To the design office

We hire out machines to plastering contractors, and they cannot find enough plasterers for long runs of flat wall in new flats. We want an automatic wall plastering machine. Two people fill it with mortar, it travels up the wall laying the coat, and it smooths the coat on the way down. We expect to sell 300 a year.

It should have an 800 mm trowel, lay 5 to 15 mm in one pass and carry 100 kg of mortar. Ceilings run from 2.75 to 3.65 m. Our customers will finish by hand up to 30 mm under the ceiling and 250 mm above the floor, but no more. A climb under a 3 m ceiling should take less than a minute.

Two people roll it from room to room, so it must pass a 900 mm doorway and weigh no more than 250 kg complete. Nothing longer than 2.5 m fits our vans. Floors and ceilings are finished concrete, and nothing may be drilled or bolted into them.

Sites give us 400 V three-phase with neutral and earth from a 16 A socket. Please stay within 1.7 kW. Everything gets splashed with wet mortar and hosed down, so the electrics need IP44. If whatever holds the machine up fails, it must not fall.

The works cost should stay under 5,500 euros. That matters more to us than the last bit of speed.

The maker is an ordinary builder of site machinery, with machining, sheet metal, welding and paint in house. It has the usual outside suppliers for castings, mouldings, extrusions, rubber, plating, electronics and drive parts.

---

**What the wall asks**

The highest wall sets the mortar. Under 3.65 m, less a strip at the floor, a 15 mm coat takes 3.43 x 0.8 x 0.015 = 0.041 m3, about 78 kg at 1,900 kg/m3. So 100 kg serves one pass.

I budget 210 kg for the machine. For the lift I assume that all of it hangs on the ropes with a full hopper: 310 x 9.81 = 3.0 kN. That overstates the load, since base and masts stay behind.

**Wedged between floor and ceiling**

With no bolts allowed, something must press against both surfaces. One central mast would stand in the way of hopper and belt, so I use two, 600 mm apart. They are 60 x 60 x 2 tube in S355, galvanised. Each is a 2,230 mm length plus an extension from a set of 400 to 1,200 mm in steps of 100. The jacks' stroke of 160 mm covers each step.

A screw under each mast would be cheaper, but the user would have to load the two evenly. One foot pump feeds both cylinders at the same pressure. Its relief valve opens at 60 bar, where a 36 mm ram gives 6.1 kN, so 12.2 kN in all. The ropes hang from the top frame and take at most about 7.4 kN of that, so the frame stays pressed to the ceiling. A jam adds up to 3.7 kN to each ram, which makes 9.8 kN or 96 bar, and the cylinders bear 100. That margin rests on an assumed drive efficiency of 0.66 and is gone at 0.73, so cylinders of a higher rating are needed. Rams of 25 mm at 81 bar would leave only 0.6 kN at the ceiling, and a jam would take them to 157 bar. The thicker rams draw 0.33 litres over their full stroke, so the pump has a second tank at its side, which with the one in its body makes 0.4 litres.

Each cylinder has a check valve in its port. With the pump's valve alone, a burst hose would let the masts come loose from the ceiling. A knob on the outer side of each cylinder releases it, once the carriage stands on its wheels.

A 3.4 m column of this tube buckles at about 44 kN (pi² x 200,000 x 260,000 / 3,400²). It carries at most 6.1 + 3.7 = 9.8 kN.

The carriage is nose-heavy. Mortar alone gives 981 N x 0.4 m = 390 N m about the ropes, and with the carriage I estimate 580 N m. Guide rollers 210 mm apart on two masts then see 1.4 kN each. Each mast sees up to 290 N m / 8.7 cm3 = 33 MPa. Site tube varies in width, so the two unloaded rollers at each mast sit in slots and are set 1.5 mm off it.

**One motor for two jobs**

Racks on the masts would need two toothed lengths of about 3.4 m, with joints in pitch and wet sand in the teeth. Two 5 mm ropes and a winch in the carriage cost less. Each rope breaks at 14 kN, so the pair holds nine times the load.

The motor turns at 1,400 rpm. V-belts (80 to 125), a 40:1 worm reducer and a chain (17 to 32 teeth) bring that to 11.9 rpm. On a mean rope diameter of 100 mm this is 62 mm/s.

The feed could have its own geared motor. The cost aim rules that out: the belt only has to run during the climb, so an electromagnetic clutch on the reducer's shaft drives it through a second chain. Lifting 100 kg up a 34 degree belt with friction of 0.5 takes about 960 N, or 51 N m at the drum. The clutch passes 80 x 38/15 = 200 N m.

At the motor, the lift needs 3,040 x 0.0575 / (117.6 x 0.66) = 2.3 N m on the outermost rope layer. The feed needs at most 1.4 N m at its rated 150 N m. A slip hub set to 4.5 N m stands above that sum and limits the ropes to about 7 kN if the carriage jams, or 7.4 kN on the innermost layer. The 12 N m brake sits on the worm, behind hub and belts, so neither can let the load go. The load puts about 2 N m there.

If a rope slackens, a spring turns two toothed cams against that mast. They wedge at under 10 degrees, so the carriage's own weight tightens them.

**Getting into the ceiling corner**

Mortar must fall into a wedge between trowel and wall, so the plate has to slope. A fixed sloping plate, with its nose at the foot of the head, would stop some 300 mm short of the ceiling. I let the plate move instead. Its nose turns in two acetal shoes that slide 287 mm up the head, and slots in its ribs ride on fixed rollers, so that it tilts from 49 degrees to level as it rises.

The ceiling does the work. Two 630 mm trip rods meet the ceiling bars and are pressed flat over the last 500 mm of climb, and links lift the nose. This needs no actuator. Gas springs hold either end position. A switch stops the belt once the rods have folded by about 6 degrees, and the plate lays what it still holds.

Under the nose follow a smoothing plate and a knife of hard stainless strip, which work on the way down. Trowel, head cheeks and smoothing plate are 304 and the shoes acetal; the trough walls beside the trowel are painted S235. A rubber scraper on the plate's rear edge peels the mortar off the belt.

To set the coat, gauge arms at the foot and wall arms at the top stand the machine off the bare wall. The gauge arms must then be drawn back, because they would roll in the fresh coat.

**Making 300 a year**

Castings and mouldings would need tools that 300 machines cannot pay for. The frame is mostly laser-cut S235 of 1.5 to 5 mm, bent, welded in a jig and painted. Tubes and bars are sawn, the driven shafts are C45, and most rollers are turned from PA6 or acetal rod. Only rubber and foam get a tool, a cheap steel-rule die. Motor, reducer, clutch, bearings, chains, cylinders, pump and switchgear are bought.

**Cables, assembly, service**

The pump stays on the floor, so no hose climbs. One ten-core cable trails from the main switch to a clamp on the left rear peg. The emergency stop on the floor drops the main switch, which also closes the brake. The control box sits under its own hatch and opens while the masts stand.

Assembly runs from the welded frame to catches, rollers and switches, then hopper and belt, reducer and motor, winch, box and covers, and last the trowel, its rods and the gauge arms. The carriage then goes over the base with its jacks and pump. On site the masts go down through the carriage onto the rams, and extensions and top frame follow. The rear shell slides off for the drive, and two screws tension the belt.

**Check against the brief**

Several changes are still open, first a rim on the hopper. The model that follows doesn't have them, and its release waits for them.

- Trowel 800 mm: missed by 7 mm. The head is 800 over its cheeks, but the shoes span 793 and the knife itself sweeps 792. All three, and the smoothing plate with them, must grow by 4 mm a side.
- Coat 5 to 15 mm: missed until a gate meters the mortar, then to be tested. Belt and winch keep a fixed ratio, so 15 mm needs 800 x 15 x 62 / (490 x 49) = 31 mm of mortar on the belt, and 5 mm a third of that. No piece sets that depth yet; a gate has to be worked out. After the belt stops, 455 mm of climb and 253 mm of the nose's own rise remain. At 15 mm that takes 0.708 x 0.8 x 0.015 = 8.5 litres, and the wedge holds about 9. Stopped when the rods first touch, the belt would leave 780 mm, or 9.4 litres. It can't run much longer either: at about 7 degrees the scraper, which rises with the plate, comes clear of it.
- 100 kg of mortar: missed unless it is heaped. Lift and structure bear it, but level the hopper holds about 40 litres, nearly 80 kg. A rim must add 13 litres; whether it clears rods and ceiling has to be worked out, and also what then keeps the mortar from running over the nose roller, where the hopper is open.
- Ceilings 2.75 to 3.65 m: met. At 3.65 m, 5 mm of jack stroke is left.
- Under the ceiling: met for laying, as the nose presses to within 19 to 27 mm. Missed for smoothing: the knife only starts 57 to 65 mm below it, and the brief leaves 30 mm to the hand. Above the knife only the rolled nose comes down over the coat, so it must leave that strip smooth; whether it does is to be tested. If not, nose and knife must be laid out anew, as the knife's edge has to come 35 mm higher, where the nose now turns.
- Above the floor: met for laying, 224 mm. Coming down, the knife stops at 473 mm; it passes over the rest only when someone raises the trip rods by hand, which lowers it by 287 mm. That reaches 473 - 287 = 186 mm, so it must end every descent.
- Climb under a minute: met, 2,470 / 62 = 40 s.
- Doorway 900 mm: met, 810 mm over guard and screw heads.
- 250 kg: 210 kg by my budget, but a sum of the pieces comes nearer 239, before the rim. To be weighed.
- Longest piece 2.5 m: met, 2.23 m.
- Nothing drilled: met, foot plates and ceiling bars only press on the concrete.
- 1.7 kW: met. The hub caps the shaft at 4.5 x 147 = 0.66 kW. At a motor efficiency of 0.75 that draws 0.88 kW, and brake, vibrators and 24 V add under 0.2. The 1.5 kW motor is larger than running needs.
- IP44: to be tested. It is meant for the electrics only; the drive bay is open below. Motor, brake and clutch are listed without a class and must be ordered to it.
- No fall: missed at the ram seals, otherwise to be tested. If an oil hose bursts, the check valves in the cylinders' ports keep the masts pressed to the ceiling. A cut rope and a broken lift chain are to be tested. A leaking ram seal has nothing behind it: the masts are squeezed by only 6,100 x 3,400 / (200,000 x 464) = 0.2 mm, so a small leak frees them. Each ram needs a mechanical lock.
- 5,500 euros: not costed; the parts list must be priced before release. The single motor, the ceiling-worked trowel and the lack of moulds serve it.

Two weak spots remain. The wall arms' clamp screws stand 45 mm outside the knife, so a strip beside a side wall stays bare; I put that to the buyer. The cross rail reaches about 127 MPa at its chain notch when the hub slips, from the ropes' pull alone; what the chain's 350 / 0.081 = 4.3 kN adds has to be worked out, then tested. It is 6 mm of S355, because 4 mm would see 127 x 6/4 = 190 MPa, and in S235 that is too little margin under the winch. At 8 mm it would come within 3 mm of the rear tyres.

design.py (build123d, millimetres) builds the pieces and their assembly, and ends with product, the parts list, where each made piece names the folder of its shop programs. Its other words: bodies: what moves as one, the first standing still; joins: how the copies of a body hold; joints: a tree, each at 0 in the pose drawn; stops: copies that meet at the end of a range; loops: pins that close a linkage; couples: gears, screws, belts and cables; followers: pushed along until they touch; springs: their two ends; cables: drawn only; order: each copy with the way it comes from, and how far; show: about six seconds of the product at work; stands: false if it is held, hung or bolted down; mounted: what a wall, door or bench holds; along: threaded on before the wire is fixed; yearly: how many are made in a year; spec: the ratings, loads, sizes and flows of such a product; drives: what moves each axis; tools: tool points with their payload; unit: two parts of one bought reducer or screw. Part 1 of 6:

FILE: design.py
"""Mast-climbing wall plastering machine: rope lift, belt feed and a tilting 800 mm trowel.

x runs from the rear shell to the wall and y to the left. Heights on the carriage count from the lower edge of its side plates.
"""

import math
from functools import cache

from build123d import *


RIGHT, LEFT = SIDES = (-1, 1)
UP, DOWN, FORE, AFT, TO_LEFT, TO_RIGHT = (0, 0, 1), (0, 0, -1), (1, 0, 0), (-1, 0, 0), (0, 1, 0), (0, -1, 0)
ON_BASE = (Align.CENTER, Align.CENTER, Align.MIN)
UNDER = (Align.CENTER, Align.CENTER, Align.MAX)
CORNER = (Align.MIN, Align.MIN)
FROM_EDGE = (Align.CENTER, Align.MIN)
FROM_END = (Align.MIN, Align.CENTER)

# ISO metric threads and DIN 6885 keys (width, height, depth in the shaft, depth in the hub)
PITCH = {3: 0.5, 4: 0.7, 5: 0.8, 6: 1, 8: 1.25, 10: 1.5, 12: 1.75, 16: 2}
TAP_DRILL = {3: 2.5, 4: 3.3, 5: 4.2, 6: 5, 8: 6.8, 10: 8.5, 12: 10.2, 16: 14}
CLEAR = {3: 3.4, 4: 4.5, 5: 5.5, 6: 6.6, 8: 9, 10: 11, 12: 13.5}
KEY = {19: (6, 6, 3.5, 2.8), 24: (8, 7, 4, 3.3), 25: (8, 7, 4, 3.3), 28: (8, 7, 4, 3.3), 30: (8, 7, 4, 3.3), 35: (10, 8, 5, 3.3)}
KEY_L, SHORT_KEY_L, MOTOR_KEY_L, LONG_KEY_L = 28, 20, 40, 63
BREAK, SLIP = 0.5, 0.04
CLIPS = {10: (8, 16, 1), 16: (12, 23, 1.3)}  # DIN 6799 by its pin: groove, outside, thickness
CLIP_PLAY = 0.05
# Holes for self-clinching nuts and standoffs, which give sheet a full thread
CLINCH_D, STANDOFF_D = {5: 6.4, 6: 8.7}, {3: 4.2, 5: 7.1, 6: 8.7}

CEILING = 3000
LIFTED = 2370
LIFT_UP = 260
JACK_OUT, JACK_STROKE = 105, 160

# Body
BODY_W, BODY_H, BODY_L = 720, 300, 1103
SKIN_T, FRAME_T, PLATE_T, THIN_T = 2, 3, 4, 1.5
SIDE_OUT = BODY_W / 2 - SKIN_T
SIDE_IN = SIDE_OUT - FRAME_T
FRAME_H = BODY_H - SKIN_T
SIDE_X, TAPER_X, TAPER_Z = 5, 910, 187
SEAM_X = 390
SLOT_Y, SLOT_W, SLOT_H = -153, 66, 162
SPINE_Y = SLOT_Y + SLOT_W / 2
ANGLE = 30
RIGHT_SILL_L = 165
TRAY_RAIL_X, TRAY_RAIL_Z, TRAY_RIB_Y = 152, -33, -25
CROSS_RAIL_X, CROSS_RAIL_Z, CROSS_RAIL_T = 246, -42, 6
TRAY_Z, TRAY_X0, TRAY_X1 = 32, 60, 285
TRAY_TOP = TRAY_Z + PLATE_T
BELT_GUARD_X0 = 25
BULKHEAD_X, BULKHEAD_Z = 556, -45
HOPPER_X = BULKHEAD_X + FRAME_T
SHELL_SIDE_SCREWS = [(30, 16), (265, 16), (372, 282)]
SHELL_REAR_SCREWS = [(-320, 18), (-205, 18), (-100, 18), (300, 18), (0, 282)]
DECK_SCREW_X, DECK_SCREW_YS, DECK_LIP_Z = 20, (-240, 0, 240), 281
DECK_LIP_W, DECK_LIP_H, LIP_GAP, DECK_GASKET_T, DECK_GASKET_W, PRONG_SCREW_Y = 600, 32, 4, 6, 26, 280
HATCH_X0, HATCH_HALF, HATCH_LAP, HATCH_SCREW_X, HATCH_SCREW_YS = 392, 204, 10, 379, (-160, 0, 160)  # opening over the control box
LIP_POST_YS = (-PRONG_SCREW_Y, *HATCH_SCREW_YS, PRONG_SCREW_Y)
PEG_X, PEG_Y, PEG_D, PEG_H, PEG_ROUND, PEG_THREAD, STEM_Z = 18, 342, 26, 70, 4, 22, -50
PEG_TAPPED = PEG_THREAD + 3
BUTTONS, STOP_BUTTON, BUTTON_HOLE = [(322, 206), (290, 206)], (318, 140), 22.5
SUPPLY_GLAND, PENDANT_GLAND = (322, 78), (286, 78)
PENDANT, PENDANT_D, PENDANT_L = (-62, 328, -195), 34, 95
SUPPLY_D, CABLE_CLIP_Z, CABLE_CLIP_W, CABLE_CLIP_T = 12, 322, 15, 2
# On the floor
PLUG, PLUG_D, PLUG_L = (-640, 520), 60, 140
SWITCH_BOX, SWITCH_BOX_SIZE, STATION, STATION_SIZE = (-400, 520), (200, 110, 95), (-380, 340), (190, 70, 50)
BIGHT_Y = 950  # the trailing cable's slack, which the highest ceiling takes up

# Masts and top frame
MAST_X, MAST_Y, MAST, MAST_WALL, MAST_ZINC = 445, 300, 60, 2, 0.05  # EN 10219 tube, hot-dip galvanised
BEAM_W, BEAM_H = 60, 30
MAST_TOP = CEILING - BEAM_H
MAST_FOOT = 35 + JACK_OUT
EXTENSION_L = 600  # one of a set from 400 to 1200 in steps of 100, for every ceiling from 2750 to 3650
MAST_JOINT = MAST_TOP - EXTENSION_L
SPIGOT, SPIGOT_WALL, SPIGOT_L, TOP_SPIGOT_L, TUBE_BREAK = 50, 3, 160, 40, 0.4
JOINT_HOLE_ZS, TOP_SCREW_Z, PLUG_WELD_D, MAST_SCREW_HOLE = (15, 65), 20, 8, 6.4  # screw holes to ISO 273 fine
BEAM_HALF, VENT_D = 345, 5
BAR_X0, BAR_X1 = 290, 550
SLEEVE_D, SLEEVE_WALL, SLEEVE_L, SLEEVE_X, ARM_DROOP, ARM_SCREW_AT = 26.9, 6, 130, 510, 3, 110  # thick-walled 3/4 in pipe
ARM_D, ARM_L, ARM_START, ARM_PAD_D, ARM_PAD_L, ARM_PAD_BORE_L = 14, 680, 4, 22, 26, 16
ROPE_X, ROPE_Y, ROPE_D, ROPE_SLOT_L, ROPE_SLOT_W = 405, 235, 5, 40, 20
LUG_L, LUG_W, LUG_T, LUG_EDGE = 70, 28, 8, 16
STRIKER_W, STRIKER_T, STRIKER_EDGE = 24, 6, 12

# Base, jacks and pump
FOOT_L, FOOT_W, FOOT_T, JACK_SCREW_X = 110, 130, 6, 18
TIE_W, TIE_H, TIE_X, TIE_HALF = 40, 20, 480, 265
TIE_TOP = FOOT_T + TIE_H
SPUR_Y, SPUR_X0, REAR_FOOT = -104, 10, (60, -125)
BARREL_D, BARREL_H, RAM_D, PORT_Z, JACK_PIN_D = 50, 250, 36, 18, 12
MAST_COLLAR_BORE = BARREL_D + 1
JACK_PIN_Z = 296 + JACK_OUT
PUMP_X, PUMP_L, PUMP_W, PUMP_H, PUMP_HOLE_X = 115, 140, 64, 55, 82
PUMP_PLATE_T = 8
PUMP_Z = TIE_TOP + PUMP_PLATE_T
PEDAL_PIVOT, PEDAL_RISE = (PUMP_X + 35, PUMP_Z + 75), 20
PEDAL_D, PEDAL_L, PEDAL_START, PEDAL_SCREW_AT, PEDAL_PAD_L = 20, 280, 20, 50, 80
POST_X, POST_D, BUFFER_D, BUFFER_H = 240, 20, 30, 15
CASTOR, CASTOR_H, CASTOR_D, CASTOR_TRAIL, CASTOR_LIFT = (335, 310), 110, 50, 15, 12
CASTOR_BRACKET_X, CASTOR_BRACKET_W, CASTOR_BRACKET_T = 398, 45, 5
BUFFER_GAP = CASTOR_LIFT + 1  # under the carriage when it stands on its wheels
HOLD_OFF, HOLD_OFF_W, HOLD_OFF_L, HOLD_OFF_LEAD_IN = (432, 249), 12, 290, 45

# Guides and fall catches
GUIDE_X0, GUIDE_Z0, GUIDE_IN, GUIDE_GAP = 320, 20, 258, 76
GUIDE_W = GUIDE_GAP + 2 * PLATE_T
ROLLER_D, ROLLER_FLANGE_D, ROLLER_L, ROLLER_SPAN, ROLLER_BORE, ROLLER_PLAY = 50, 66, 74, 62, 16.2, 1.5
ROLLER_Z0, ROLLER_Z1, ROLLER_LEAD_W, ROLLER_LEAD_H = 45, 255, 1.5, 3
# The nose-heavy carriage leans on its lower front and upper rear rollers; the play lies at the two opposite them
LOADED_OFF, SLOTTED_OFF = ((MAST + ROLLER_D) / 2 + gap for gap in (MAST_ZINC, ROLLER_PLAY))
ROLLERS = [(MAST_X - SLOTTED_OFF, ROLLER_Z0), (MAST_X + LOADED_OFF, ROLLER_Z0), (MAST_X - LOADED_OFF, ROLLER_Z1), (MAST_X + SLOTTED_OFF, ROLLER_Z1)]
PIN_D, PIN_HOLE, PIN_TAIL, PIN_CHAMFER = 16, 16.3, 4, 1
ROLLER_SLEEVE_WALL, ROLLER_SET, ROLLER_WASHER_T = 2.5, 3, 4
CATCH, CATCH_SWING, CATCH_BACK, CATCH_BITE = (372, 160), 24, 3, 55
CAM_T, CAM_Y, CAM_HUB_R, CAM_THROW, CAM_TEETH, CAM_TOOTH_ANGLE, CAM_TURN, CAM_PIN_D = 12, 19, 15, 7, 6, 8, -32, 5
CAM_R = MAST_X - MAST / 2 - CATCH[0]
LEVER_T, LEVER_TAIL, LEVER_DROP, CATCH_ROLLER_D, CATCH_ROLLER_L = 6, 40, 65, 22, 30
LEVER_Y = GUIDE_IN - 1 - LEVER_T
FINGER = (ROPE_X - ROPE_D / 2 - CATCH_ROLLER_D / 2 - CATCH[0], -LEVER_DROP)
TOE_W, TOE_GAP = 16, 17
SPRING_ANCHOR, SPRING_Y, SPRING_D, SPRING_WIRE = (CATCH[0] - LEVER_TAIL, 40), 244.5, 11, 1.5
ANCHOR_D, SPRING_COILS, SPRING_FREE_L = 6, 44, 84
SPRING_L = CATCH[1] - SPRING_ANCHOR[1] - ANCHOR_D
SWITCH_W, SWITCH_H, SWITCH_T, SWITCH_HOLE_X, SWITCH_REACH, SWITCH_STROKE = 30, 40, 16, 10, 50, 18
# How far each plunger is pressed at the end of what it senses; a switch changes over after 2
# That of the rods so lets the belt run on until they have folded by about 6 degrees
SLACK_PRESSED, ROD_PRESSED, TOP_PRESSED, LOW_PRESSED = 8, 8, 10, BUFFER_GAP + 4
SLACK_SWITCH = (340, CATCH[1] + 10 + SWITCH_REACH - SLACK_PRESSED)
ROD_SWITCH_AT, SWITCH_PAD_T, TOP_SWITCH_Y, TOP_SWITCH_Z, LOW_SWITCH_Y = 65, 5, 298, 266, -98
LOW_SWITCH_Z = CROSS_RAIL_Z + SWITCH_REACH - LOW_PRESSED
DECK_SWITCH_X = GUIDE_X0 - PLATE_T - SWITCH_T / 2
WIPER_L, WIPER_W, WIPER_T, WIPER_SCREWS, WIPER_FLOAT, DECK_PLAY = 104, 88, 4, (84, 66), 2, 3

# Lift drive
DRIVE = (137, 162)
MOTOR_Y, MOTOR_H, MOTOR_X, MOTOR_L, MOTOR_D = 120, 90, 82, 275, 176  # IEC frame 90L
MOTOR_SHAFT_D, MOTOR_SHAFT_L, MOTOR_FOOT_X, MOTOR_FEET, MOTOR_FOOT_T = 24, 50, 56, (125, 140), 12
MOTOR_Z = TRAY_TOP + MOTOR_H
REDUCER_Y, REDUCER_CENTRES, REDUCER_RATIO, REDUCER_HALF, REDUCER_FEET, REDUCER_FOOT_T = -45, 70, 40, 58, (100, 112), 12
WORM_Z = DRIVE[1] - REDUCER_CENTRES
WORM_SHAFT_D, WORM_END_X, WORM_STUB_L = 19, 14, 40
BRAKE_D, BRAKE_L, BRAKE_LEVER_L = 104, 46, 110
V_BELT_X, V_BELT_PITCH, MOTOR_PULLEY_D, WORM_PULLEY_D, PULLEY_W = 40, 12, 80, 125, 28
DRIVE_SHAFT_D, DRIVE_SHAFT_Y0 = 28, -305
DRIVE_SHAFT_Y1 = REDUCER_Y + REDUCER_HALF
CLUTCH_D, CLUTCH_L, CLUTCH_SPIGOT_D, CLUTCH_PCD, CLUTCH_KEY_Y, CLUTCH_FLOAT = 150, 85, 40, 70, -285, 1.5
AXLE_Z, WINCH_X, WINCH_D, WHEEL_D, WHEEL_W = -60, 355, 35, 200, 50  # wheels reach below the guard, so that they roll
WINCH = (WINCH_X, AXLE_Z)
LANDED = LIFTED + AXLE_Z - WHEEL_D / 2
LIFT_DOWN = LANDED + BUFFER_GAP
PILLOW_Y, PILLOW_H, PILLOW_BOLTS, PILLOW_FOOT_T, PILLOW_RING = 104.5, 47.6, 127, 18, 17.5  # UCP207
BEARER_W, BEARER_T = 40, 12
LIFT_CHAIN = dict(pitch=15.875, roller=10.16, tooth=9, plate=14.7, side=3.2)  # ISO 606 10B-1
LIFT_TEETH, LIFT_SPROCKET_L = (17, 32), 30
SPROCKET_Y = PILLOW_Y + PILLOW_RING + LIFT_SPROCKET_L
LIFT_Y = -SPROCKET_Y + LIFT_CHAIN["tooth"] / 2
WHEEL_SLEEVE_D, WHEEL_SLEEVE_COLLAR, WHEEL_SLEEVE_COLLAR_D, WHEEL_HUB_L = 40, 12, 50, 51.4
DRUM_Y, DRUM_D, DRUM_FLANGE_D, DRUM_FLANGE_T, DRUM_W, ROPE_SCREW_R, ROPE_HOLE_Z, ROPE_HOLE_R = 216, 90, 135, 4, 30, 33, 28, 24
DRUM_L = DRUM_W + 2 * DRUM_FLANGE_T
ROPE_THREAD = DRUM_L - ROPE_HOLE_Z + 2
WINCH_HALF = DRUM_Y + DRUM_L
WOUND_D = 100
END_WASHER_D, END_THREAD, WINCH_SPACER = 45, 22, (45, 4)

# Feed
BELT_DRUM, NOSE, MIXER, IDLER = (625, AXLE_Z), (1022, 230), (680, 160), (270, 170)
BELT_W, BELT_T, BELT_DRUM_D, NOSE_D, TUBE_WALL, LAGGING_T, DISC_T = 500, 7, 100, 75, 2, 3, 4
BELT_RIB_H, BELT_RIB_W, BELT_RIBS, BELT_LANES, BELT_EDGE_W = 3, 6, 32, 4, 18
BELT_DRUM_R = BELT_DRUM_D / 2 + LAGGING_T
CORE_D, CORE_WALL, DRUM_PIN_D, PUNCH_HOLE = 40, 4.8, 10, 12
BELT_SPAN = math.dist(BELT_DRUM, NOSE)
BELT_RISE = math.degrees(math.atan2(NOSE[1] - BELT_DRUM[1], NOSE[0] - BELT_DRUM[0]))
RUN_RISE = BELT_RISE - math.degrees(math.asin((BELT_DRUM_R - NOSE_D / 2) / BELT_SPAN))
CHEEK_IN, WING_X1, CHEEK_FOLD_Z, WING_Z = 255, 870, 228, 286
SHELF_X0, SHELF_R, SHELF_WRAP = WING_X1 + FRAME_T, 44, 58
SHELF_Z = NOSE[1] + SHELF_R
CHEEK_OUT = CHEEK_IN + FRAME_T
DRUM_SHAFT_D, MIXER_SHAFT_D, FEED_END_Y, MIXER_END_Y, FRONT_WHEEL_END_Y = 30, 25, -392, 297, 354
UCFL = {25: dict(bolts=99, length=130, width=68, boss=27, ring=35.7, ring_d=34), 30: dict(bolts=117, length=148, width=80, boss=31, ring=40.2, ring_d=40)}
UCFL_FLANGE_T = 13
MIXER_TUBE_D, MIXER_WALL, MIXER_HALF, FLIGHT_R, FLIGHT_LEAN, FLIGHT_STEP, FLIGHT_FIRST, FLIGHTS, MIXER_PIN_D = 32, 3, 249, 56, 18, 38, 27, 6, 8
NOSE_AXLE_D, NOSE_HALF, NOSE_CAP_L, NOSE_CAP_LIP, NOSE_WASHER_T = 20, 252.8, 20, 3, 2
NOSE_SPACER_D, NOSE_SPACER_WALL, NOSE_SPACER_L, TAKE_UP = 20, 4.5, 18, 8
NOSE_BEARING_D, NOSE_BEARING_W = 47, 14  # 6204
NOSE_SEAT_D = NOSE_BEARING_D - 0.02  # N7
NOSE_SLEEVE_D, NOSE_SLEEVE_WALL, NOSE_SLEEVE_HALF = 25, 2, NOSE_HALF - NOSE_BEARING_W - 0.1
TAKE_UP_AT, TAKE_UP_SCREW_L, TAKE_UP_BLOCK, BLOCK = 32, 45, 20, 25
TAKE_UP_Y = CHEEK_OUT + TAKE_UP_BLOCK / 2
BED_FROM, BED_TO, BED_FLANGE = 75, 430, 22
SKIRT_TO, SKIRT_H, SKIRT_T, SKIRT_PRESS, SKIRT_WRAP, SKIRT_SCREWS, SKIRT_SCREW_H, CLAMP_W = 490, 40, 10, 1, 25, (30, 220, 410), 26, 20
LIP_Z0, LIP_Z1, LIP_T, LIP_SCREW_Z, LIP_SCREW_YS = -70, 40, 8, 22, (-200, -65, 65, 200)
FEED_CHAIN = dict(pitch=12.7, roller=8.51, tooth=7.2, plate=11.8, side=2.8)  # ISO 606 08B-1
FEED_TEETH, FEED_Y, FEED_HUB_L, DRUM_SPROCKET_L, DRUM_HUB_D = (15, 38), -388, 26, 38, 56
IDLER_COLLAR_D, IDLER_COLLAR_L, IDLER_HUB_L, IDLER_THREAD = 24, 18, 19.6, 18
GUARD = [(147, 193, 55), (680, 188, 60), (632, -58, 98), (162, 130, 70)]
GUARD_Y, GUARD_RIM, GUARD_EYE_D, GUARD_SIGHT_D, GUARD_SCREWS, GUARD_SPACER_D = 404, 38, 30, 12, [(262, 97), (410, 215), (590, 90)], 14
GUARD_SPACER_L, GUARD_SPACER_WALL = GUARD_Y - THIN_T - SIDE_OUT, 3

# Head, trowel and trip rods
# Raised rods lower the trowel's nose by 287 and slope its plate at 49 degrees from the belt down to the wall, so that the mortar falls into the wedge between them
HEAD_W, HEAD_X, HEAD_STEP_X, HEAD_Z0, HEAD_Z1 = 800, 1230, 1165, 42, 369
HEAD_TAB_X, HEAD_TAB_Z, HEAD_REAR_X, HEAD_STUD_L = 1060, 235, 1105, 16
HEAD_HALF = HEAD_W / 2 - FRAME_T
STRUT_X0, STRUT_Z, STRUT_H, STRUT_T = 940, 55, 20, 15
HEAD_STUDS, HEAD_LOWER_SCREWS = [(1078, 253), (1078, 281)], [(1117, STRUT_Z), (1142, STRUT_Z)]
TROUGH_IN = 316
TROUGH_OUT = TROUGH_IN + SKIN_T
PIVOT, SLOT_PIN, LAY_TILT = (1212, 351), (900, 175), 49
SLOT_RISE = math.degrees(math.atan2(PIVOT[1] - SLOT_PIN[1], PIVOT[0] - SLOT_PIN[0]))
TROWEL_DROP = PIVOT[1] - SLOT_PIN[1] - (PIVOT[0] - SLOT_PIN[0]) * math.tan(math.radians(SLOT_RISE - LAY_TILT))
SLOT_ROLLER_D, SLOT_ROLLER_L, SLOT_POST_D, SLOT_PIN_L, SLOT_PIN_HOLE, SLOT_WASHER = 25, 12, 22, 60, 12.1, (37, 3, 13)
SLIDE_RAIL, SLIDE_RAIL_X, SLIDE_RAIL_SCREW_ZS = 10, 1190, (60, 205, 350)
# Sizes of trowel and slide count from the pivot
TROWEL_R, TROWEL_L, TROWEL_CURL, TROWEL_HALF, TROWEL_RIB_T = 18, 228, 130, TROUGH_IN - 1, 6
LINK_PIN, GAS_HEAD, PIVOT_PIN_L, PIVOT_BORE = (-145, -160), (-112, -125), 42, 16.2
SCRAPER_X0, SCRAPER_X1, SCRAPER_T, SCRAPER_STUD_X, SCRAPER_STUD_YS, SCRAPER_STUD_L = -256, -152, 6, -172, (-280, -140, 0, 140, 280), 16
CARRIER_X, CARRIER_W, CARRIER_Z, VIBRATOR_Y, VIBRATOR_HOLES, VIBRATOR_FOOT_T, VIBRATOR_STUD_L = -86, 104, 0, 190, (80, 40), 8, 18
SHOE_PLAY, SHOE_Z0, SHOE_BEVEL_Z, SMOOTHER_TOP, SMOOTHER_FLANGE = 0.2, -34, 2, -10, 45
KNIFE_W, KNIFE_SCREW_X, KNIFE_SCREW_YS, SHOE_SCREW_YS = 46, -9, (-260, -130, 0, 130, 260), (330, 372)
TRIP, TRIP_SWING, TRIP_Y, TRIP_L = (930, 322), 52, 343, 630
CRANK_R, CRANK_W, CRANK_T, CRANK_TAIL, CRANK_TAIL_W, CRANK_BUSH_D, CRANK_PIN_D = 162, 30, 8, 60, 40, 16, 12
LINK_L, LINK_W, LINK_HOLE, LINK_BOSS_D, LINK_BOSS_L = 120, 24, 10.1, 18, 10
LINK_Y, LINK_WASHER_T = TRIP_Y - CRANK_T - 2, 1.2  # the washer leaves the link 1 of end play
ROD_D, ROD_WALL, ROD_START, TIP, TIP_L, TIP_NOSE = 20, 3, 20, 20, 70, 14
ROD_L = TRIP_L + TIP_NOSE - TIP_L - ROD_START
TRIP_ROLLER_D, SMALL_ROLLER_L, SHOULDER_D, STOP_PEG_D, STOP_PEG_L, STOP_PEG_AT = 36, 16, 10, 16, 16, 120
REST, REST_D, REST_H = (335, 348.5), 20, TRIP[1] - TIP / 2 - BODY_H
GAS_FOOT, GAS_Y, GAS_EYE_L, GAS_POST_D = (770, 100), 297, 12, 20
GAUGE_X0, GAUGE_BLOCK_L, GAUGE_ROD_X0, GAUGE_ROD_L, GAUGE_X, GAUGE_TIP_L, GAUGE_ROLLER_D = 862, 45, 820, 360, 1205, 62, 50
GAUGE_Y, GAUGE_Z = SIDE_OUT - BLOCK / 2, -BLOCK / 2

# Electrics
BOX_X0, BOX_X1, BOX_HALF, BOX_Z, BOX_H, BOX_LIP = 400, 550, 180, 180, 105, 20
BOX_X = (BOX_X0 + BOX_X1) / 2
BOX_FLOOR = BOX_Z + THIN_T
BRACKET_YS, BRACKET_X0, BOX_STUD_XS = (-160, 25), 430, (445, 520)
LID_GAP, LID_GASKET_T, LID_FLANGE, LID_LAP = 3.5, 5, 14, 3
RAIL_X, RAIL_Y0, RAIL_Y1, RAIL_H, RAIL_STUD_YS = BOX_X, -175, 47, 7.5, (-110, -10)  # EN 60715 top-hat rail 35 x 7.5
MODULES = {"Supply terminal block": (-152, 42), "Phase relay": (-121, 18), "Reversing contactor": (-66, 90), "Vibrator contactor": (-6, 27), "Power supply": (27, 35)}
MODULE_L, MODULE_H = 80, 72
BOARD_AT, BOARD_L, BOARD_W, BOARD_T, BOARD_HOLES, STANDOFF_L = (480, 113), 90, 120, 1.6, (80, 110), 10
POWER_Z = 215
SUPPLY_Y, MOTOR_LEAD_Y, BRAKE_LEAD_Y, VIBRATOR_LEAD_Y = -152, -80, -45, -6
# Each control cable: its gland (y, z), and its plug along the board's rear edge
CONTROLS = {"right rope": ((49, 262), -42), "low": ((65, 232), -32), "clutch": ((81, 262), -22), "rods": ((97, 232), -12), "top": ((113, 262), -2), "pendant": ((129, 232), 11), "left rope": ((145, 262), 24), "panel": ((161, 232), 39)}
BOX_GLANDS = {20: [(SUPPLY_Y, POWER_Z)], 16: [(MOTOR_LEAD_Y, POWER_Z)], 12: [(BRAKE_LEAD_Y, POWER_Z), (VIBRATOR_LEAD_Y, POWER_Z), *(gland for gland, _ in CONTROLS.values())]}
TERMINAL_X, TERMINAL_Y, TERMINAL_H, BOX_TERMINALS = -36, -52, 9, {"coils": -21, "phases": -3.5, "floor": 9, "supply": 21.5}
LID_SCREWS = [(BOX_X + a * 50, s * (BOX_HALF + 11)) for s in SIDES for a in (-1, 1)]
EARTH_STUD, BOND_STUD, FRAME_STUD_Z, EARTH_STUD_L = (420, -115), (420, -62), 140, 16
CONDUIT_D, CONDUIT_X0, CONDUIT_X1, CONDUIT_ZS = 12, 300, 820, (70, 195)


# ---------------------------------------------------------------- geometry that several pieces share


def polar(r, angle, origin=(0, 0)):
    return origin[0] + r * math.cos(math.radians(angle)), origin[1] + r * math.sin(math.radians(angle))


def bearing_of(a, b):
    return math.degrees(math.atan2(b[1] - a[1], b[0] - a[0]))


def on_belt(along, across=0):
    """A point measured from the belt drum's axis, along and across the line to the nose roller."""
    return polar(across, BELT_RISE + 90, polar(along, BELT_RISE, BELT_DRUM))


def on_run(along, above=0):
    """A point measured along and above the belt's carrying face, from where it leaves the drum."""
    return polar(BELT_DRUM_R + BELT_T + above, RUN_RISE + 90, polar(along, RUN_RISE, BELT_DRUM))


def folded(points, t, r):
    """The section of a sheet t thick along its middle line through points, with inside radius r at each corner."""
    edges, ends = [], []
    for side in (1, -1):
        here = start = polar(t / 2, bearing_of(*points[:2]) + 90 * side, points[0])
        for before, corner, after in zip(points, points[1:], points[2:]):
            way = bearing_of(before, corner)
            turn = (bearing_of(corner, after) - way + 180) % 360 - 180
            hand = math.copysign(1, turn)
            centre = polar(r + t / 2, way + 90 * hand, polar(-(r + t / 2) * math.tan(math.radians(abs(turn) / 2)), way, corner))
            arc = [polar(r + t / 2 - side * hand * t / 2, way - 90 * hand + turn * f, centre) for f in (0, 0.5, 1)]
            edges += [Edge.make_line(here, arc[0]), Edge.make_three_point_arc(*arc)]
            here = arc[2]
        end = polar(t / 2, bearing_of(*points[-2:]) + 90 * side, points[-1])
        edges.append(Edge.make_line(here, end))
        ends.append((start, end))
    return Face(Wire(edges + [Edge.make_line(a, b) for a, b in zip(*ends)]))


def wraps(wheels):
    """For a band that runs clockwise round wheels (x, y, r), r negative outside the loop: the angles at which it meets and leaves each."""
    normals = [bearing_of(a, b) + math.degrees(math.acos((a[2] - b[2]) / math.dist(a[:2], b[:2]))) for a, b in zip(wheels, wheels[1:] + wheels[:1])]
    return [(meet, meet - (meet - leave) % 360 if wheel[2] > 0 else meet + (leave - meet) % 360) for wheel, meet, leave in zip(wheels, normals[-1:] + normals[:-1], normals)]


def loop(wheels, grow=0):
    """The closed line of that band, grow further out."""
    arcs = [[polar(r + grow, angle, (x, y)) for angle in (meet, (meet + leave) / 2, leave)] for (x, y, r), (meet, leave) in zip(wheels, wraps(wheels))]
    return Wire([edge for arc, after in zip(arcs, arcs[1:] + arcs[:1]) for edge in (Edge.make_three_point_arc(*arc), Edge.make_line(arc[2], after[0]))])


def pitch_radius(chain, teeth):
    return chain["pitch"] / 2 / math.sin(math.pi / teeth)


def chain_pins(chain, wheels):
    """The pins of a chain round wheels, from the middle of its last run, which takes up the odd part of a link."""
    pitch = chain["pitch"]
    arcs = [[polar(r, meet + (leave - meet) * k / 400, (x, y)) for k in range(401)] for (x, y, r), (meet, leave) in zip(wheels, wraps(wheels))]
    start = tuple((a + b) / 2 for a, b in zip(arcs[-1][-1], arcs[0][0]))
    corners = [start, *(p for arc in arcs for p in arc), start]
    pins = [start]
    for a, b in zip(corners, corners[1:]):
        while math.dist(pins[-1], b) >= pitch:
            way = polar(1, bearing_of(a, b))
            ahead = sum(w * (p - q) for w, p, q in zip(way, pins[-1], a))
            a = polar(ahead + math.sqrt(pitch**2 - math.dist(pins[-1], a) ** 2 + ahead**2), bearing_of(a, b), a)
            pins.append(a)
    pins = pins[:-5]
    links = round(math.dist(pins[-1], start) / pitch)
    return pins + [polar(math.dist(pins[-1], start) * k / links, bearing_of(pins[-1], start), pins[-1]) for k in range(1, links)]


def mesh_angle(pins, wheel, teeth):
    """How far a sprocket stands turned for the chain's rollers to sit in it."""
    seated = min(pins, key=lambda p: abs(math.dist(p, wheel[:2]) - abs(wheel[2])))
    return bearing_of(wheel, seated) % (360 / teeth)


LIFT_WHEELS = [(*at, pitch_radius(LIFT_CHAIN, n)) for at, n in zip((DRIVE, WINCH), LIFT_TEETH)]
FEED_R = pitch_radius(FEED_CHAIN, FEED_TEETH[0])
FEED_WHEELS = [(*DRIVE, FEED_R), (*IDLER, -FEED_R), (*MIXER, FEED_R), (*BELT_DRUM, pitch_radius(FEED_CHAIN, FEED_TEETH[1]))]
LIFT_PINS, FEED_PINS = chain_pins(LIFT_CHAIN, LIFT_WHEELS), chain_pins(FEED_CHAIN, FEED_WHEELS)
DRIVE_TURN, WINCH_TURN = (mesh_angle(LIFT_PINS, wheel, n) for wheel, n in zip(LIFT_WHEELS, LIFT_TEETH))
CLUTCH_TURN, IDLER_TURN, MIXER_TURN, DRUM_TURN = (mesh_angle(FEED_PINS, wheel, n) for wheel, n in zip(FEED_WHEELS, FEED_TEETH[:1] * 3 + FEED_TEETH[1:]))
GAS_TOP, LINK_FOOT = ((PIVOT[0] + x, PIVOT[1] + z) for x, z in (GAS_HEAD, LINK_PIN))
GAS_LEAN, LINK_SPAN = bearing_of(GAS_FOOT, GAS_TOP), math.dist(TRIP, LINK_FOOT)
CRANK_RISE = bearing_of(TRIP, LINK_FOOT) + math.degrees(math.acos((CRANK_R**2 + LINK_SPAN**2 - LINK_L**2) / (2 * CRANK_R * LINK_SPAN)))
CRANK_END, CRANK_DOWN = polar(CRANK_R, CRANK_RISE, TRIP), CRANK_RISE - TRIP_SWING
STOP_PEG, ROD_SWITCH = (polar(CRANK_W / 2 + off, CRANK_DOWN - 90, polar(along, CRANK_DOWN, TRIP)) for along, off in ((STOP_PEG_AT, STOP_PEG_D / 2), (ROD_SWITCH_AT, SWITCH_REACH - ROD_PRESSED)))
CLUTCH_SCREWS = [polar(CLUTCH_PCD / 2, 45 + 90 * k, DRIVE) for k in range(4)]
MOTOR_BOLTS = [(MOTOR_X + MOTOR_FOOT_X + k * MOTOR_FEET[0], MOTOR_Y + s * MOTOR_FEET[1] / 2) for k in (0, 1) for s in SIDES]
REDUCER_BOLTS = [(DRIVE[0] + a * REDUCER_FEET[0] / 2, REDUCER_Y + s * REDUCER_FEET[1] / 2) for a in (-1, 1) for s in SIDES]
BOARD_SCREWS = [(BOARD_AT[0] + a * BOARD_HOLES[0] / 2, BOARD_AT[1] + s * BOARD_HOLES[1] / 2) for a in (-1, 1) for s in SIDES]
BOX_STUDS, RAIL_STUDS = [(x, y) for x in BOX_STUD_XS for y in BRACKET_YS], [(RAIL_X, y) for y in RAIL_STUD_YS]
WIPER_HOLES = [(a * WIPER_SCREWS[0] / 2, b * WIPER_SCREWS[1] / 2) for a in (-1, 1) for b in (-1, 1)]
VIBRATOR_BOLTS = [(a * VIBRATOR_HOLES[0] / 2, b * VIBRATOR_HOLES[1] / 2) for a in (-1, 1) for b in (-1, 1)]
DRUM_STUDS = [on_belt(way * UCFL[DRUM_SHAFT_D]["bolts"] / 2) for way in (-1, 1)]
MIXER_STUDS = [(MIXER[0] + way * UCFL[MIXER_SHAFT_D]["bolts"] / 2, MIXER[1]) for way in (-1, 1)]
FEED_KEY_Y = FEED_END_Y + FEED_HUB_L / 2
# Keyseats: y of the middle, and length
WINCH_KEYS = [(-DRUM_Y - DRUM_L / 2, KEY_L), (DRUM_Y + DRUM_L / 2, KEY_L), (-SPROCKET_Y + LIFT_SPROCKET_L / 2, KEY_L)]
DRIVE_KEYS = [(CLUTCH_KEY_Y, KEY_L), (-SPROCKET_Y + LIFT_SPROCKET_L / 2, KEY_L), (REDUCER_Y, LONG_KEY_L)]
DRUM_KEYS = [(FEED_END_Y + DRUM_SPROCKET_L / 2, KEY_L)]
MIXER_KEYS = [(FEED_KEY_Y, SHORT_KEY_L)]


def facing(origin, way):
    """A place whose z points along way."""
    return Location(Plane(origin, (0, 1, 0) if way[0] else (1, 0, 0), way))


def turned(points):
    """The solid that a half section (r, z) makes about z."""
    with BuildPart() as part:
        with BuildSketch(Plane.XZ):
            Polygon(*points, align=None)
        revolve(axis=Axis.Z)
    return part.part


def drilled(d, depth):
    """A blind hole from z = 0 downward, with the drill's point."""
    return turned([(0, 0), (0, -depth - 0.3 * d), (d / 2, -depth), (d / 2, 0)])


def tapped(d, depth):
    """A blind tapped hole from z = 0 downward, drilled three pitches deeper than its thread."""
    r, floor = TAP_DRILL[d] / 2, depth + 3 * PITCH[d]
    return turned([(0, 0), (0, -floor - 0.6 * r), (r, -floor), (r, -depth), (d / 2, -depth), (d / 2, 0)])


def keyed_bore(d):
    """A hub's bore with its DIN 6885 keyway toward +y."""
    with BuildSketch() as bore:
        Circle(d / 2)
        Rectangle(KEY[d][0], d / 2 + KEY[d][3], align=FROM_EDGE)
    return bore.sketch


def keyseat(d, length):
    """The seat of a DIN 6885 A key on the +y side of a shaft that lies along z."""
    with BuildPart() as seat:
        with BuildSketch(Plane((0, d / 2 - KEY[d][2], 0), UP, TO_LEFT)):
            SlotOverall(length, KEY[d][0])
        extrude(amount=KEY[d][1])
    return seat.part


def round_bar(d, length, bore=0):
    with BuildPart() as bar:
        with BuildSketch():
            Circle(d / 2)
            if bore:
                Circle(bore / 2, mode=Mode.SUBTRACT)
        extrude(amount=length)
    return bar.part


def box_tube(w, h, wall, length):
    with BuildPart() as tube:
        with BuildSketch():
            RectangleRounded(w, h, 2 * wall)
            RectangleRounded(w - 2 * wall, h - 2 * wall, wall, mode=Mode.SUBTRACT)
        extrude(amount=length)
    return tube.part


def angle_bar(leg, wall, length):
    with BuildPart() as bar:
        with BuildSketch():
            Rectangle(leg, wall, align=CORNER)
            Rectangle(wall, leg, align=CORNER)
        extrude(amount=length)
    return bar.part


def ring(d, bore, length):
    """A turned ring with broken edges."""
    with BuildPart() as part:
        add(round_bar(d, length, bore))
        chamfer(part.edges().filter_by(GeomType.CIRCLE), BREAK)
    return part.part


def keyed_shaft(d, y0, y1, keys, tapped_ends=()):
    """Ground to a slip fit, from y0 to y1 across the machine; its own z points to the right. Keyseats lie in one line."""
    with BuildPart() as shaft:
        with Locations((0, 0, -y1)):
            Cylinder((d - SLIP) / 2, y1 - y0, align=ON_BASE)
        chamfer(shaft.edges().filter_by(GeomType.CIRCLE), BREAK)
        for y, length in keys:
            with Locations((0, 0, -y)):
                add(keyseat(d, length), mode=Mode.SUBTRACT)
        for y in tapped_ends:
            with Locations(facing((0, 0, -y), UP if y == y0 else DOWN)):
                add(tapped(10, END_THREAD), mode=Mode.SUBTRACT)
    return shaft.part


def clip_end(z, d=PIN_D):
    """The half section of a pin's end, from its clip's groove at z outward."""
    r, g, far, end = d / 2, CLIPS[d][0] / 2, z + CLIPS[d][2] + CLIP_PLAY, z + PIN_TAIL
    return [(r, z), (g, z), (g, far), (r, far), (r, end - PIN_CHAMFER), (r - PIN_CHAMFER, end), (0, end)]


# ---------------------------------------------------------------- frame


def side_plate(side):
    with BuildPart() as plate:
        with BuildSketch():
            Polygon((SIDE_X, 0), (TAPER_X, 0), (BODY_L, TAPER_Z), (BODY_L, FRAME_H), (SIDE_X, FRAME_H), align=None)
            if side == RIGHT:
                add(Face(loop(GUARD)))  # closes the guard from behind
            # Lug of the trip rod
            add(Face(loop([(*TRIP, 18), (TRIP[0] + 12, FRAME_H - 20, 12), (TRIP[0] - 35, FRAME_H, 12)])))
            with Locations((STRUT_X0, STRUT_Z)):
                Rectangle(60, STRUT_H + 0.4, align=FROM_END, mode=Mode.SUBTRACT)
            with Locations(TRIP):
                Circle(5.1, mode=Mode.SUBTRACT)
            with Locations(SLOT_PIN):
                Circle(SLOT_PIN_HOLE / 2 + 0.2, mode=Mode.SUBTRACT)
            with Locations(*SHELL_SIDE_SCREWS):
                Circle(CLINCH_D[6] / 2, mode=Mode.SUBTRACT)
            if side == LEFT:
                with Locations((160, 165)):  # service window behind the shell
                    RectangleRounded(230, 190, 25, mode=Mode.SUBTRACT)
            else:
                with Locations(BELT_DRUM):
                    Circle(DRUM_HUB_D / 2 + 3, mode=Mode.SUBTRACT)
                with Locations(DRIVE):  # the clutch centres itself on the drive shaft before its screws are tightened
                    Circle(CLUTCH_SPIGOT_D / 2 + CLUTCH_FLOAT, mode=Mode.SUBTRACT)
                with Locations(*CLUTCH_SCREWS):
                    Circle(4 + CLUTCH_FLOAT, mode=Mode.SUBTRACT)
                with Locations(IDLER):
                    SlotCenterToCenter(24, CLEAR[10], rotation=90, mode=Mode.SUBTRACT)
                with Locations(MIXER):
                    Circle(MIXER_SHAFT_D / 2 + 2, mode=Mode.SUBTRACT)
                with Locations(*GUARD_SCREWS):
                    Circle(CLINCH_D[6] / 2, mode=Mode.SUBTRACT)
        extrude(amount=FRAME_T / 2, both=True)
    return plate.part


def make_right_side_plate():
    return side_plate(RIGHT)


def make_left_side_plate():
    return side_plate(LEFT)


def rear_angle(y0, y1, top):
    """An angle across the rear, from y0 to y1. Its own z runs from its end; x points to the wall, y away from its flat leg."""
    with BuildPart() as bar:
        add(angle_bar(ANGLE, FRAME_T, y1 - y0))
        for at, way, d in rear_angle_holes(y0, y1, top):
            with Locations(facing(at, way)):
                Cylinder(d / 2, FRAME_T, align=ON_BASE, mode=Mode.SUBTRACT)
    return bar.part


def rear_angle_holes(y0, y1, top):
    """Place, direction and size of that angle's holes: clinch nuts for shell and deck, and clearance for the peg stems."""
    along = (lambda y: y - y0) if top else (lambda y: y1 - y)
    holes = [((0, FRAME_H - z if top else z, along(y)), FORE, CLINCH_D[6]) for y, z in SHELL_REAR_SCREWS if y0 < y < y1 and (z > BODY_H / 2) == top]
    holes += [((PEG_X - SKIN_T, 0, along(s * PEG_Y)), TO_LEFT, CLEAR[10]) for s in SIDES if y0 < s * PEG_Y < y1]
    return holes + [((DECK_SCREW_X - SKIN_T, 0, along(y)), TO_LEFT, CLINCH_D[6]) for y in DECK_SCREW_YS if top]


TOP_ANGLE, LEFT_SILL, RIGHT_SILL = (-SIDE_IN, SIDE_IN, True), (SPINE_Y + FRAME_T, SIDE_IN, False), (-SIDE_IN, RIGHT_SILL_L - SIDE_IN, False)


def make_top_angle():
    return rear_angle(*TOP_ANGLE)


def make_left_sill():
    return rear_angle(*LEFT_SILL)


def make_right_sill():
    return rear_angle(*RIGHT_SILL)


def make_spine():
    """The wall of the pedal slot, which runs on under the drive tray."""
    with BuildPart() as spine:
        with BuildSketch():
            Polygon((SKIN_T, 0), (40, TRAY_RAIL_Z), (CROSS_RAIL_X, TRAY_RAIL_Z), (CROSS_RAIL_X, TRAY_TOP), (TRAY_X0 + 20, TRAY_TOP), (TRAY_X0, SLOT_H + 10), (SKIN_T, SLOT_H + 10), align=None)
        extrude(amount=FRAME_T / 2, both=True)
    return spine.part


def make_tray_rib():
    """Beside the spine, from the sill to the cross rail; the reducer stands over both."""
    step = TRAY_X0 + 2 * FRAME_T
    with BuildPart() as rib:
        with BuildSketch():
            Polygon((SKIN_T, 0), (40, TRAY_RAIL_Z), (CROSS_RAIL_X, TRAY_RAIL_Z), (CROSS_RAIL_X, TRAY_Z), (step, TRAY_Z), (step, 0), align=None)
        extrude(amount=FRAME_T / 2, both=True)
    return rib.part


def make_tray_rail():
    with BuildPart() as rail:
        with BuildSketch():
            with Locations((TRAY_RIB_Y + FRAME_T, TRAY_RAIL_Z)):
                Rectangle(SIDE_IN - TRAY_RIB_Y - FRAME_T, TRAY_Z - TRAY_RAIL_Z, align=CORNER)
        extrude(amount=PLATE_T)
    return rail.part


def make_cross_rail():
    with BuildPart() as rail:
        with BuildSketch():
            with Locations((0, CROSS_RAIL_Z)):
                Rectangle(2 * SIDE_IN, TRAY_Z - CROSS_RAIL_Z, align=FROM_EDGE)
            with Locations((LIFT_Y, CROSS_RAIL_Z)):  # room for the chain's lower run
                RectangleRounded(36, 20, 8, mode=Mode.SUBTRACT)
        extrude(amount=CROSS_RAIL_T)
    return rail.part


def make_drive_tray():
    """Carries reducer and motor; the motor's slots tension the V-belt."""
    with BuildPart() as tray:
        with BuildSketch():
            with Locations((TRAY_X0, SPINE_Y + FRAME_T)):
                Rectangle(TRAY_X1 - TRAY_X0, SIDE_IN - SPINE_Y - FRAME_T, align=CORNER)
            with Locations(*MOTOR_BOLTS):
                SlotCenterToCenter(20, CLEAR[8], rotation=90, mode=Mode.SUBTRACT)
            with Locations(*REDUCER_BOLTS):
                Circle(CLEAR[10] / 2, mode=Mode.SUBTRACT)
            with Locations((100, MOTOR_Y + 30), (200, MOTOR_Y + 30)):  # cooling air
                SlotOverall(190, 36, rotation=90, mode=Mode.SUBTRACT)
            with Locations((CROSS_RAIL_X - 13, LOW_SWITCH_Y)):
                RectangleRounded(24, 24, 5, mode=Mode.SUBTRACT)
        extrude(amount=PLATE_T)
    return tray.part


def make_belt_guard():
    """Closes the gap under the V-belt, from sill to tray"""
    floor, wall = FRAME_T + THIN_T / 2, TRAY_X0 + FRAME_T
    with BuildPart() as guard:
        extrude(Plane.XZ.offset(-SIDE_IN) * folded([(BELT_GUARD_X0, floor), (wall, floor), (wall, TRAY_Z)], THIN_T, THIN_T), SIDE_IN - SPINE_Y - FRAME_T, dir=TO_RIGHT)
    return guard.part


BEARER_X0 = CROSS_RAIL_X + CROSS_RAIL_T
BEARER_HOLES = [WINCH_X + a * PILLOW_BOLTS / 2 - BEARER_X0 for a in (-1, 1)]


def make_bearer():
    """Flat bar under which a pillow block hangs"""
    with BuildPart() as bar:
        Box(BULKHEAD_X - BEARER_X0, BEARER_W, BEARER_T, align=(Align.MIN, Align.CENTER, Align.MIN))
        with Locations(*[(x, 0, BEARER_T) for x in BEARER_HOLES]):
            Hole(6)
    return bar.part


def make_bulkhead():
    """Rear wall of the hopper"""
    step = CHEEK_OUT + 6
    with BuildPart() as wall:
        with BuildSketch():
            with Locations((0, GUIDE_Z0)):
                Rectangle(2 * SIDE_IN, FRAME_H - GUIDE_Z0, align=FROM_EDGE)
            with Locations((0, BULKHEAD_Z)):
                Rectangle(2 * step, GUIDE_Z0 - BULKHEAD_Z, align=FROM_EDGE)
            with Locations(*[(SIDE_IN, z) for z in CONDUIT_ZS]):
                SlotCenterToCenter(CONDUIT_D, CONDUIT_D + 0.6, mode=Mode.SUBTRACT)
            with Locations(*[(y, LIP_SCREW_Z) for y in LIP_SCREW_YS]):
                Circle(CLINCH_D[6] / 2, mode=Mode.SUBTRACT)
            with Locations(*[(y, DECK_LIP_Z) for y in LIP_POST_YS]):
                Circle(STANDOFF_D[6] / 2, mode=Mode.SUBTRACT)
        extrude(amount=FRAME_T)
    return wall.part


def make_guide_plate():
    """One of the two walls beside each mast that carry its rollers and catch. The load leans on two rollers; the other two are set in slots, ROLLER_PLAY off the mast by a feeler"""
    with BuildPart() as plate:
        with BuildSketch():
            with Locations((GUIDE_X0, GUIDE_Z0)):
                Rectangle(BULKHEAD_X - GUIDE_X0, FRAME_H - GUIDE_Z0, align=CORNER)
            with Locations(CATCH):
                Circle(PIN_HOLE / 2, mode=Mode.SUBTRACT)
            with Locations(*ROLLERS[1:3]):
                Circle(5.1, mode=Mode.SUBTRACT)
            with Locations(*ROLLERS[::3]):
                SlotCenterToCenter(ROLLER_SET, 10.2, mode=Mode.SUBTRACT)
            with Locations((497, BODY_H / 2)):
                RectangleRounded(85, 160, 20, mode=Mode.SUBTRACT)
            # The nut of the catch's roller swings in this slot
            SlotArc(CenterArc(CATCH, math.hypot(*FINGER), bearing_of((0, 0), FINGER) - CATCH_BACK, CATCH_BACK + CATCH_BITE), 20, mode=Mode.SUBTRACT)
            with Locations(SPRING_ANCHOR):
                Circle(ANCHOR_D / 2, mode=Mode.SUBTRACT)
            with Locations(*[(SLACK_SWITCH[0] + a * SWITCH_HOLE_X, SLACK_SWITCH[1]) for a in (-1, 1)]):
                Circle(2, mode=Mode.SUBTRACT)
        extrude(amount=PLATE_T / 2, both=True)
    return plate.part

def make_guide_end():
    """Ties a guide's walls to the side plate"""
    with BuildPart() as plate:
        with BuildSketch():
            with Locations((GUIDE_IN - 6, GUIDE_Z0)):
                Rectangle(SIDE_IN - GUIDE_IN + 6, FRAME_H - GUIDE_Z0, align=CORNER)
            with Locations(*[(SIDE_IN, z) for z in CONDUIT_ZS]):
                SlotCenterToCenter(CONDUIT_D, CONDUIT_D + 0.6, mode=Mode.SUBTRACT)
            with Locations((MAST_Y - 4, 135)):
                RectangleRounded(50, 170, 15, mode=Mode.SUBTRACT)
            with Locations(*[(TOP_SWITCH_Y + a * SWITCH_HOLE_X, TOP_SWITCH_Z) for a in (-1, 1)]):
                Circle(2, mode=Mode.SUBTRACT)
        extrude(amount=PLATE_T / 2, both=True)
    return plate.part


WING_RISE = bearing_of((CHEEK_IN + FRAME_T / 2, CHEEK_FOLD_Z), (SIDE_IN, WING_Z))
RELIEF_Z = CHEEK_FOLD_Z - 2 * FRAME_T


def hopper_cheek(side):
    """A wall beside the belt, whose wing flares out to the side plate and whose nose carries roller and shelf"""
    mid, under_shelf = CHEEK_IN + FRAME_T / 2, SHELF_R - SKIN_T
    edge = polar(-FRAME_T / 2 * math.tan(math.radians(WING_RISE)), WING_RISE, (SIDE_IN, WING_Z))
    lower = [(HOPPER_X, -112), on_belt(-72, -42), on_belt(84, -42), on_belt(125, -4), on_belt(BELT_SPAN - 75, -4), on_belt(BELT_SPAN - 56, -18), on_belt(BELT_SPAN + 18, -18)]
    nose = [polar(under_shelf, 90 - SHELF_WRAP * f, NOSE) for f in (1, 0.5, 0)]
    with BuildPart() as cheek:
        section = Plane.YZ.offset(HOPPER_X) * folded([(side * mid, -150), (side * mid, CHEEK_FOLD_Z), (side * edge[0], edge[1])], FRAME_T, FRAME_T)
        extrude(section, WING_X1 - HOPPER_X, dir=FORE)
        with Locations((WING_X1, side * mid, 0)):
            Box(BODY_L - WING_X1, FRAME_T, BODY_H, align=(Align.MIN, Align.CENTER, Align.MIN))
        with BuildSketch(Plane.XZ):
            with BuildLine():
                Polyline(nose[2], (SHELF_X0, nose[2][1]), (SHELF_X0, RELIEF_Z), (WING_X1, RELIEF_Z), (WING_X1, BODY_H), (HOPPER_X, BODY_H), *lower, nose[0])
                ThreePointArc(*nose)
            make_face()
            with Locations(BELT_DRUM):
                Circle(DRUM_SHAFT_D / 2 + 2, mode=Mode.SUBTRACT)
            with Locations(MIXER):
                Circle(MIXER_SHAFT_D / 2 + 1, mode=Mode.SUBTRACT)
            with Locations(NOSE):
                SlotCenterToCenter(TAKE_UP, CLEAR[10], rotation=BELT_RISE, mode=Mode.SUBTRACT)
            with Locations(*[on_run(along, SKIRT_SCREW_H) for along in SKIRT_SCREWS]):
                Circle(CLINCH_D[6] / 2, mode=Mode.SUBTRACT)
        extrude(amount=BODY_W, both=True, mode=Mode.INTERSECT)
    return cheek.part


def make_right_hopper_cheek():
    return hopper_cheek(RIGHT)


def make_left_hopper_cheek():
    return hopper_cheek(LEFT)


def make_hopper_corner():
    """Closes the step from a wing to its shelf"""
    with BuildPart() as plate:
        with BuildSketch():
            Polygon((CHEEK_IN, RELIEF_Z), (CHEEK_OUT + 6, RELIEF_Z), (SIDE_IN, WING_Z - 8), (SIDE_IN, FRAME_H), (TROUGH_IN, FRAME_H), (TROUGH_IN, SHELF_Z), (CHEEK_IN, SHELF_Z), align=None)
        extrude(amount=FRAME_T / 2, both=True)
    return plate.part


def make_nose_shelf():
    """About the nose roller. It carries the belt's face on to the trough wall, under the whole width of the scraper"""
    mid = SHELF_R - SKIN_T / 2
    corner = (mid * math.tan(math.radians(SHELF_WRAP / 2)), mid)
    with BuildPart() as shelf:
        extrude(folded([(SHELF_X0 - NOSE[0], mid), corner, polar(corner[0] + 4, -SHELF_WRAP, corner)], SKIN_T, SHELF_R - SKIN_T), (TROUGH_IN - CHEEK_IN) / 2, both=True)
    return shelf.part


def trough_wall(side):
    """The trowel runs between these walls, and the linkage behind them. Its tail takes the thrust of slot pin and gas spring"""
    mid, front, lean = side * (TROUGH_IN + SKIN_T / 2), HEAD_STEP_X + SKIN_T, bearing_of(GAS_FOOT, SLOT_PIN)
    top = [(SHELF_X0, SHELF_Z - 12), (SHELF_X0, FRAME_H), (TRIP[0] - 10, HEAD_Z1), (front, HEAD_Z1), (front, HEAD_Z0), (front - 30, HEAD_Z0), (front - 30, 125)]
    past_link_and_nose = [(LINK_FOOT[0] + 12, LINK_FOOT[1] + 12), (NOSE[0] + 10, NOSE[1] + 16), (NOSE[0] - 22, NOSE[1] + 16)]
    leg = [polar(18, lean - 90, SLOT_PIN), polar(18, lean + 45, SLOT_PIN), (TRIP[0] + 30, SHELF_Z - 12)]
    with BuildPart() as wall:
        extrude(folded([(GAS_FOOT[0] - GAS_POST_D, mid), (front - SKIN_T / 2, mid), (front - SKIN_T / 2, side * SIDE_OUT)], SKIN_T, SKIN_T), HEAD_Z1, dir=UP)
        with BuildSketch(Plane.XZ):
            Polygon(*(top + past_link_and_nose + leg)[::-1], align=None)
            add(Face(loop([(*GAS_FOOT, 18), (*SLOT_PIN, 20)])))
            with Locations(GAS_FOOT):
                Circle(GAS_POST_D / 2 + 0.2, mode=Mode.SUBTRACT)
            with Locations(SLOT_PIN):
                Circle(SLOT_PIN_HOLE / 2 + 0.2, mode=Mode.SUBTRACT)
            with Locations(TRIP):
                Circle(CRANK_PIN_D / 2 + 0.1, mode=Mode.SUBTRACT)
        extrude(amount=BODY_W, both=True, mode=Mode.INTERSECT)
    return wall.part


def make_right_trough_wall():
    return trough_wall(RIGHT)


def make_left_trough_wall():
    return trough_wall(LEFT)


GAS_POST_L, SLOT_POST_L = SIDE_IN - GAS_Y, SIDE_IN - TROUGH_OUT


def make_gas_spring_post():
    """The foot of a gas spring is clipped on its journal"""
    r = GAS_POST_D / 2
    return turned([(0, 0), (r, 0), (r, GAS_POST_L), (SHOULDER_D / 2, GAS_POST_L), *clip_end(GAS_POST_L + GAS_EYE_L, SHOULDER_D)])


def make_slot_post():
    """Carries the slot pin from side plate to trough wall"""
    return round_bar(SLOT_POST_D, SLOT_POST_L, SLOT_PIN_HOLE)


def make_switch_pad():
    """Brings the rod switch in line with the left crank, and the low one with the buffer"""
    return strip(SWITCH_W + 6, 24, SWITCH_PAD_T, (-SWITCH_HOLE_X, SWITCH_HOLE_X), 4)


def make_slider_bed():
    """Carries the loaded run of the belt"""
    x0, x1, top = BED_FROM + SKIN_T / 2, BED_TO - SKIN_T / 2, -SKIN_T / 2
    with BuildPart() as bed:
        extrude(folded([(x0, -BED_FLANGE), (x0, top), (x1, top), (x1, -BED_FLANGE)], SKIN_T, SKIN_T), CHEEK_IN, both=True)
    return bed.part


STRUT_L, STRUT_HOLES = HEAD_STEP_X - STRUT_X0, [x - STRUT_X0 for x, z in HEAD_LOWER_SCREWS]
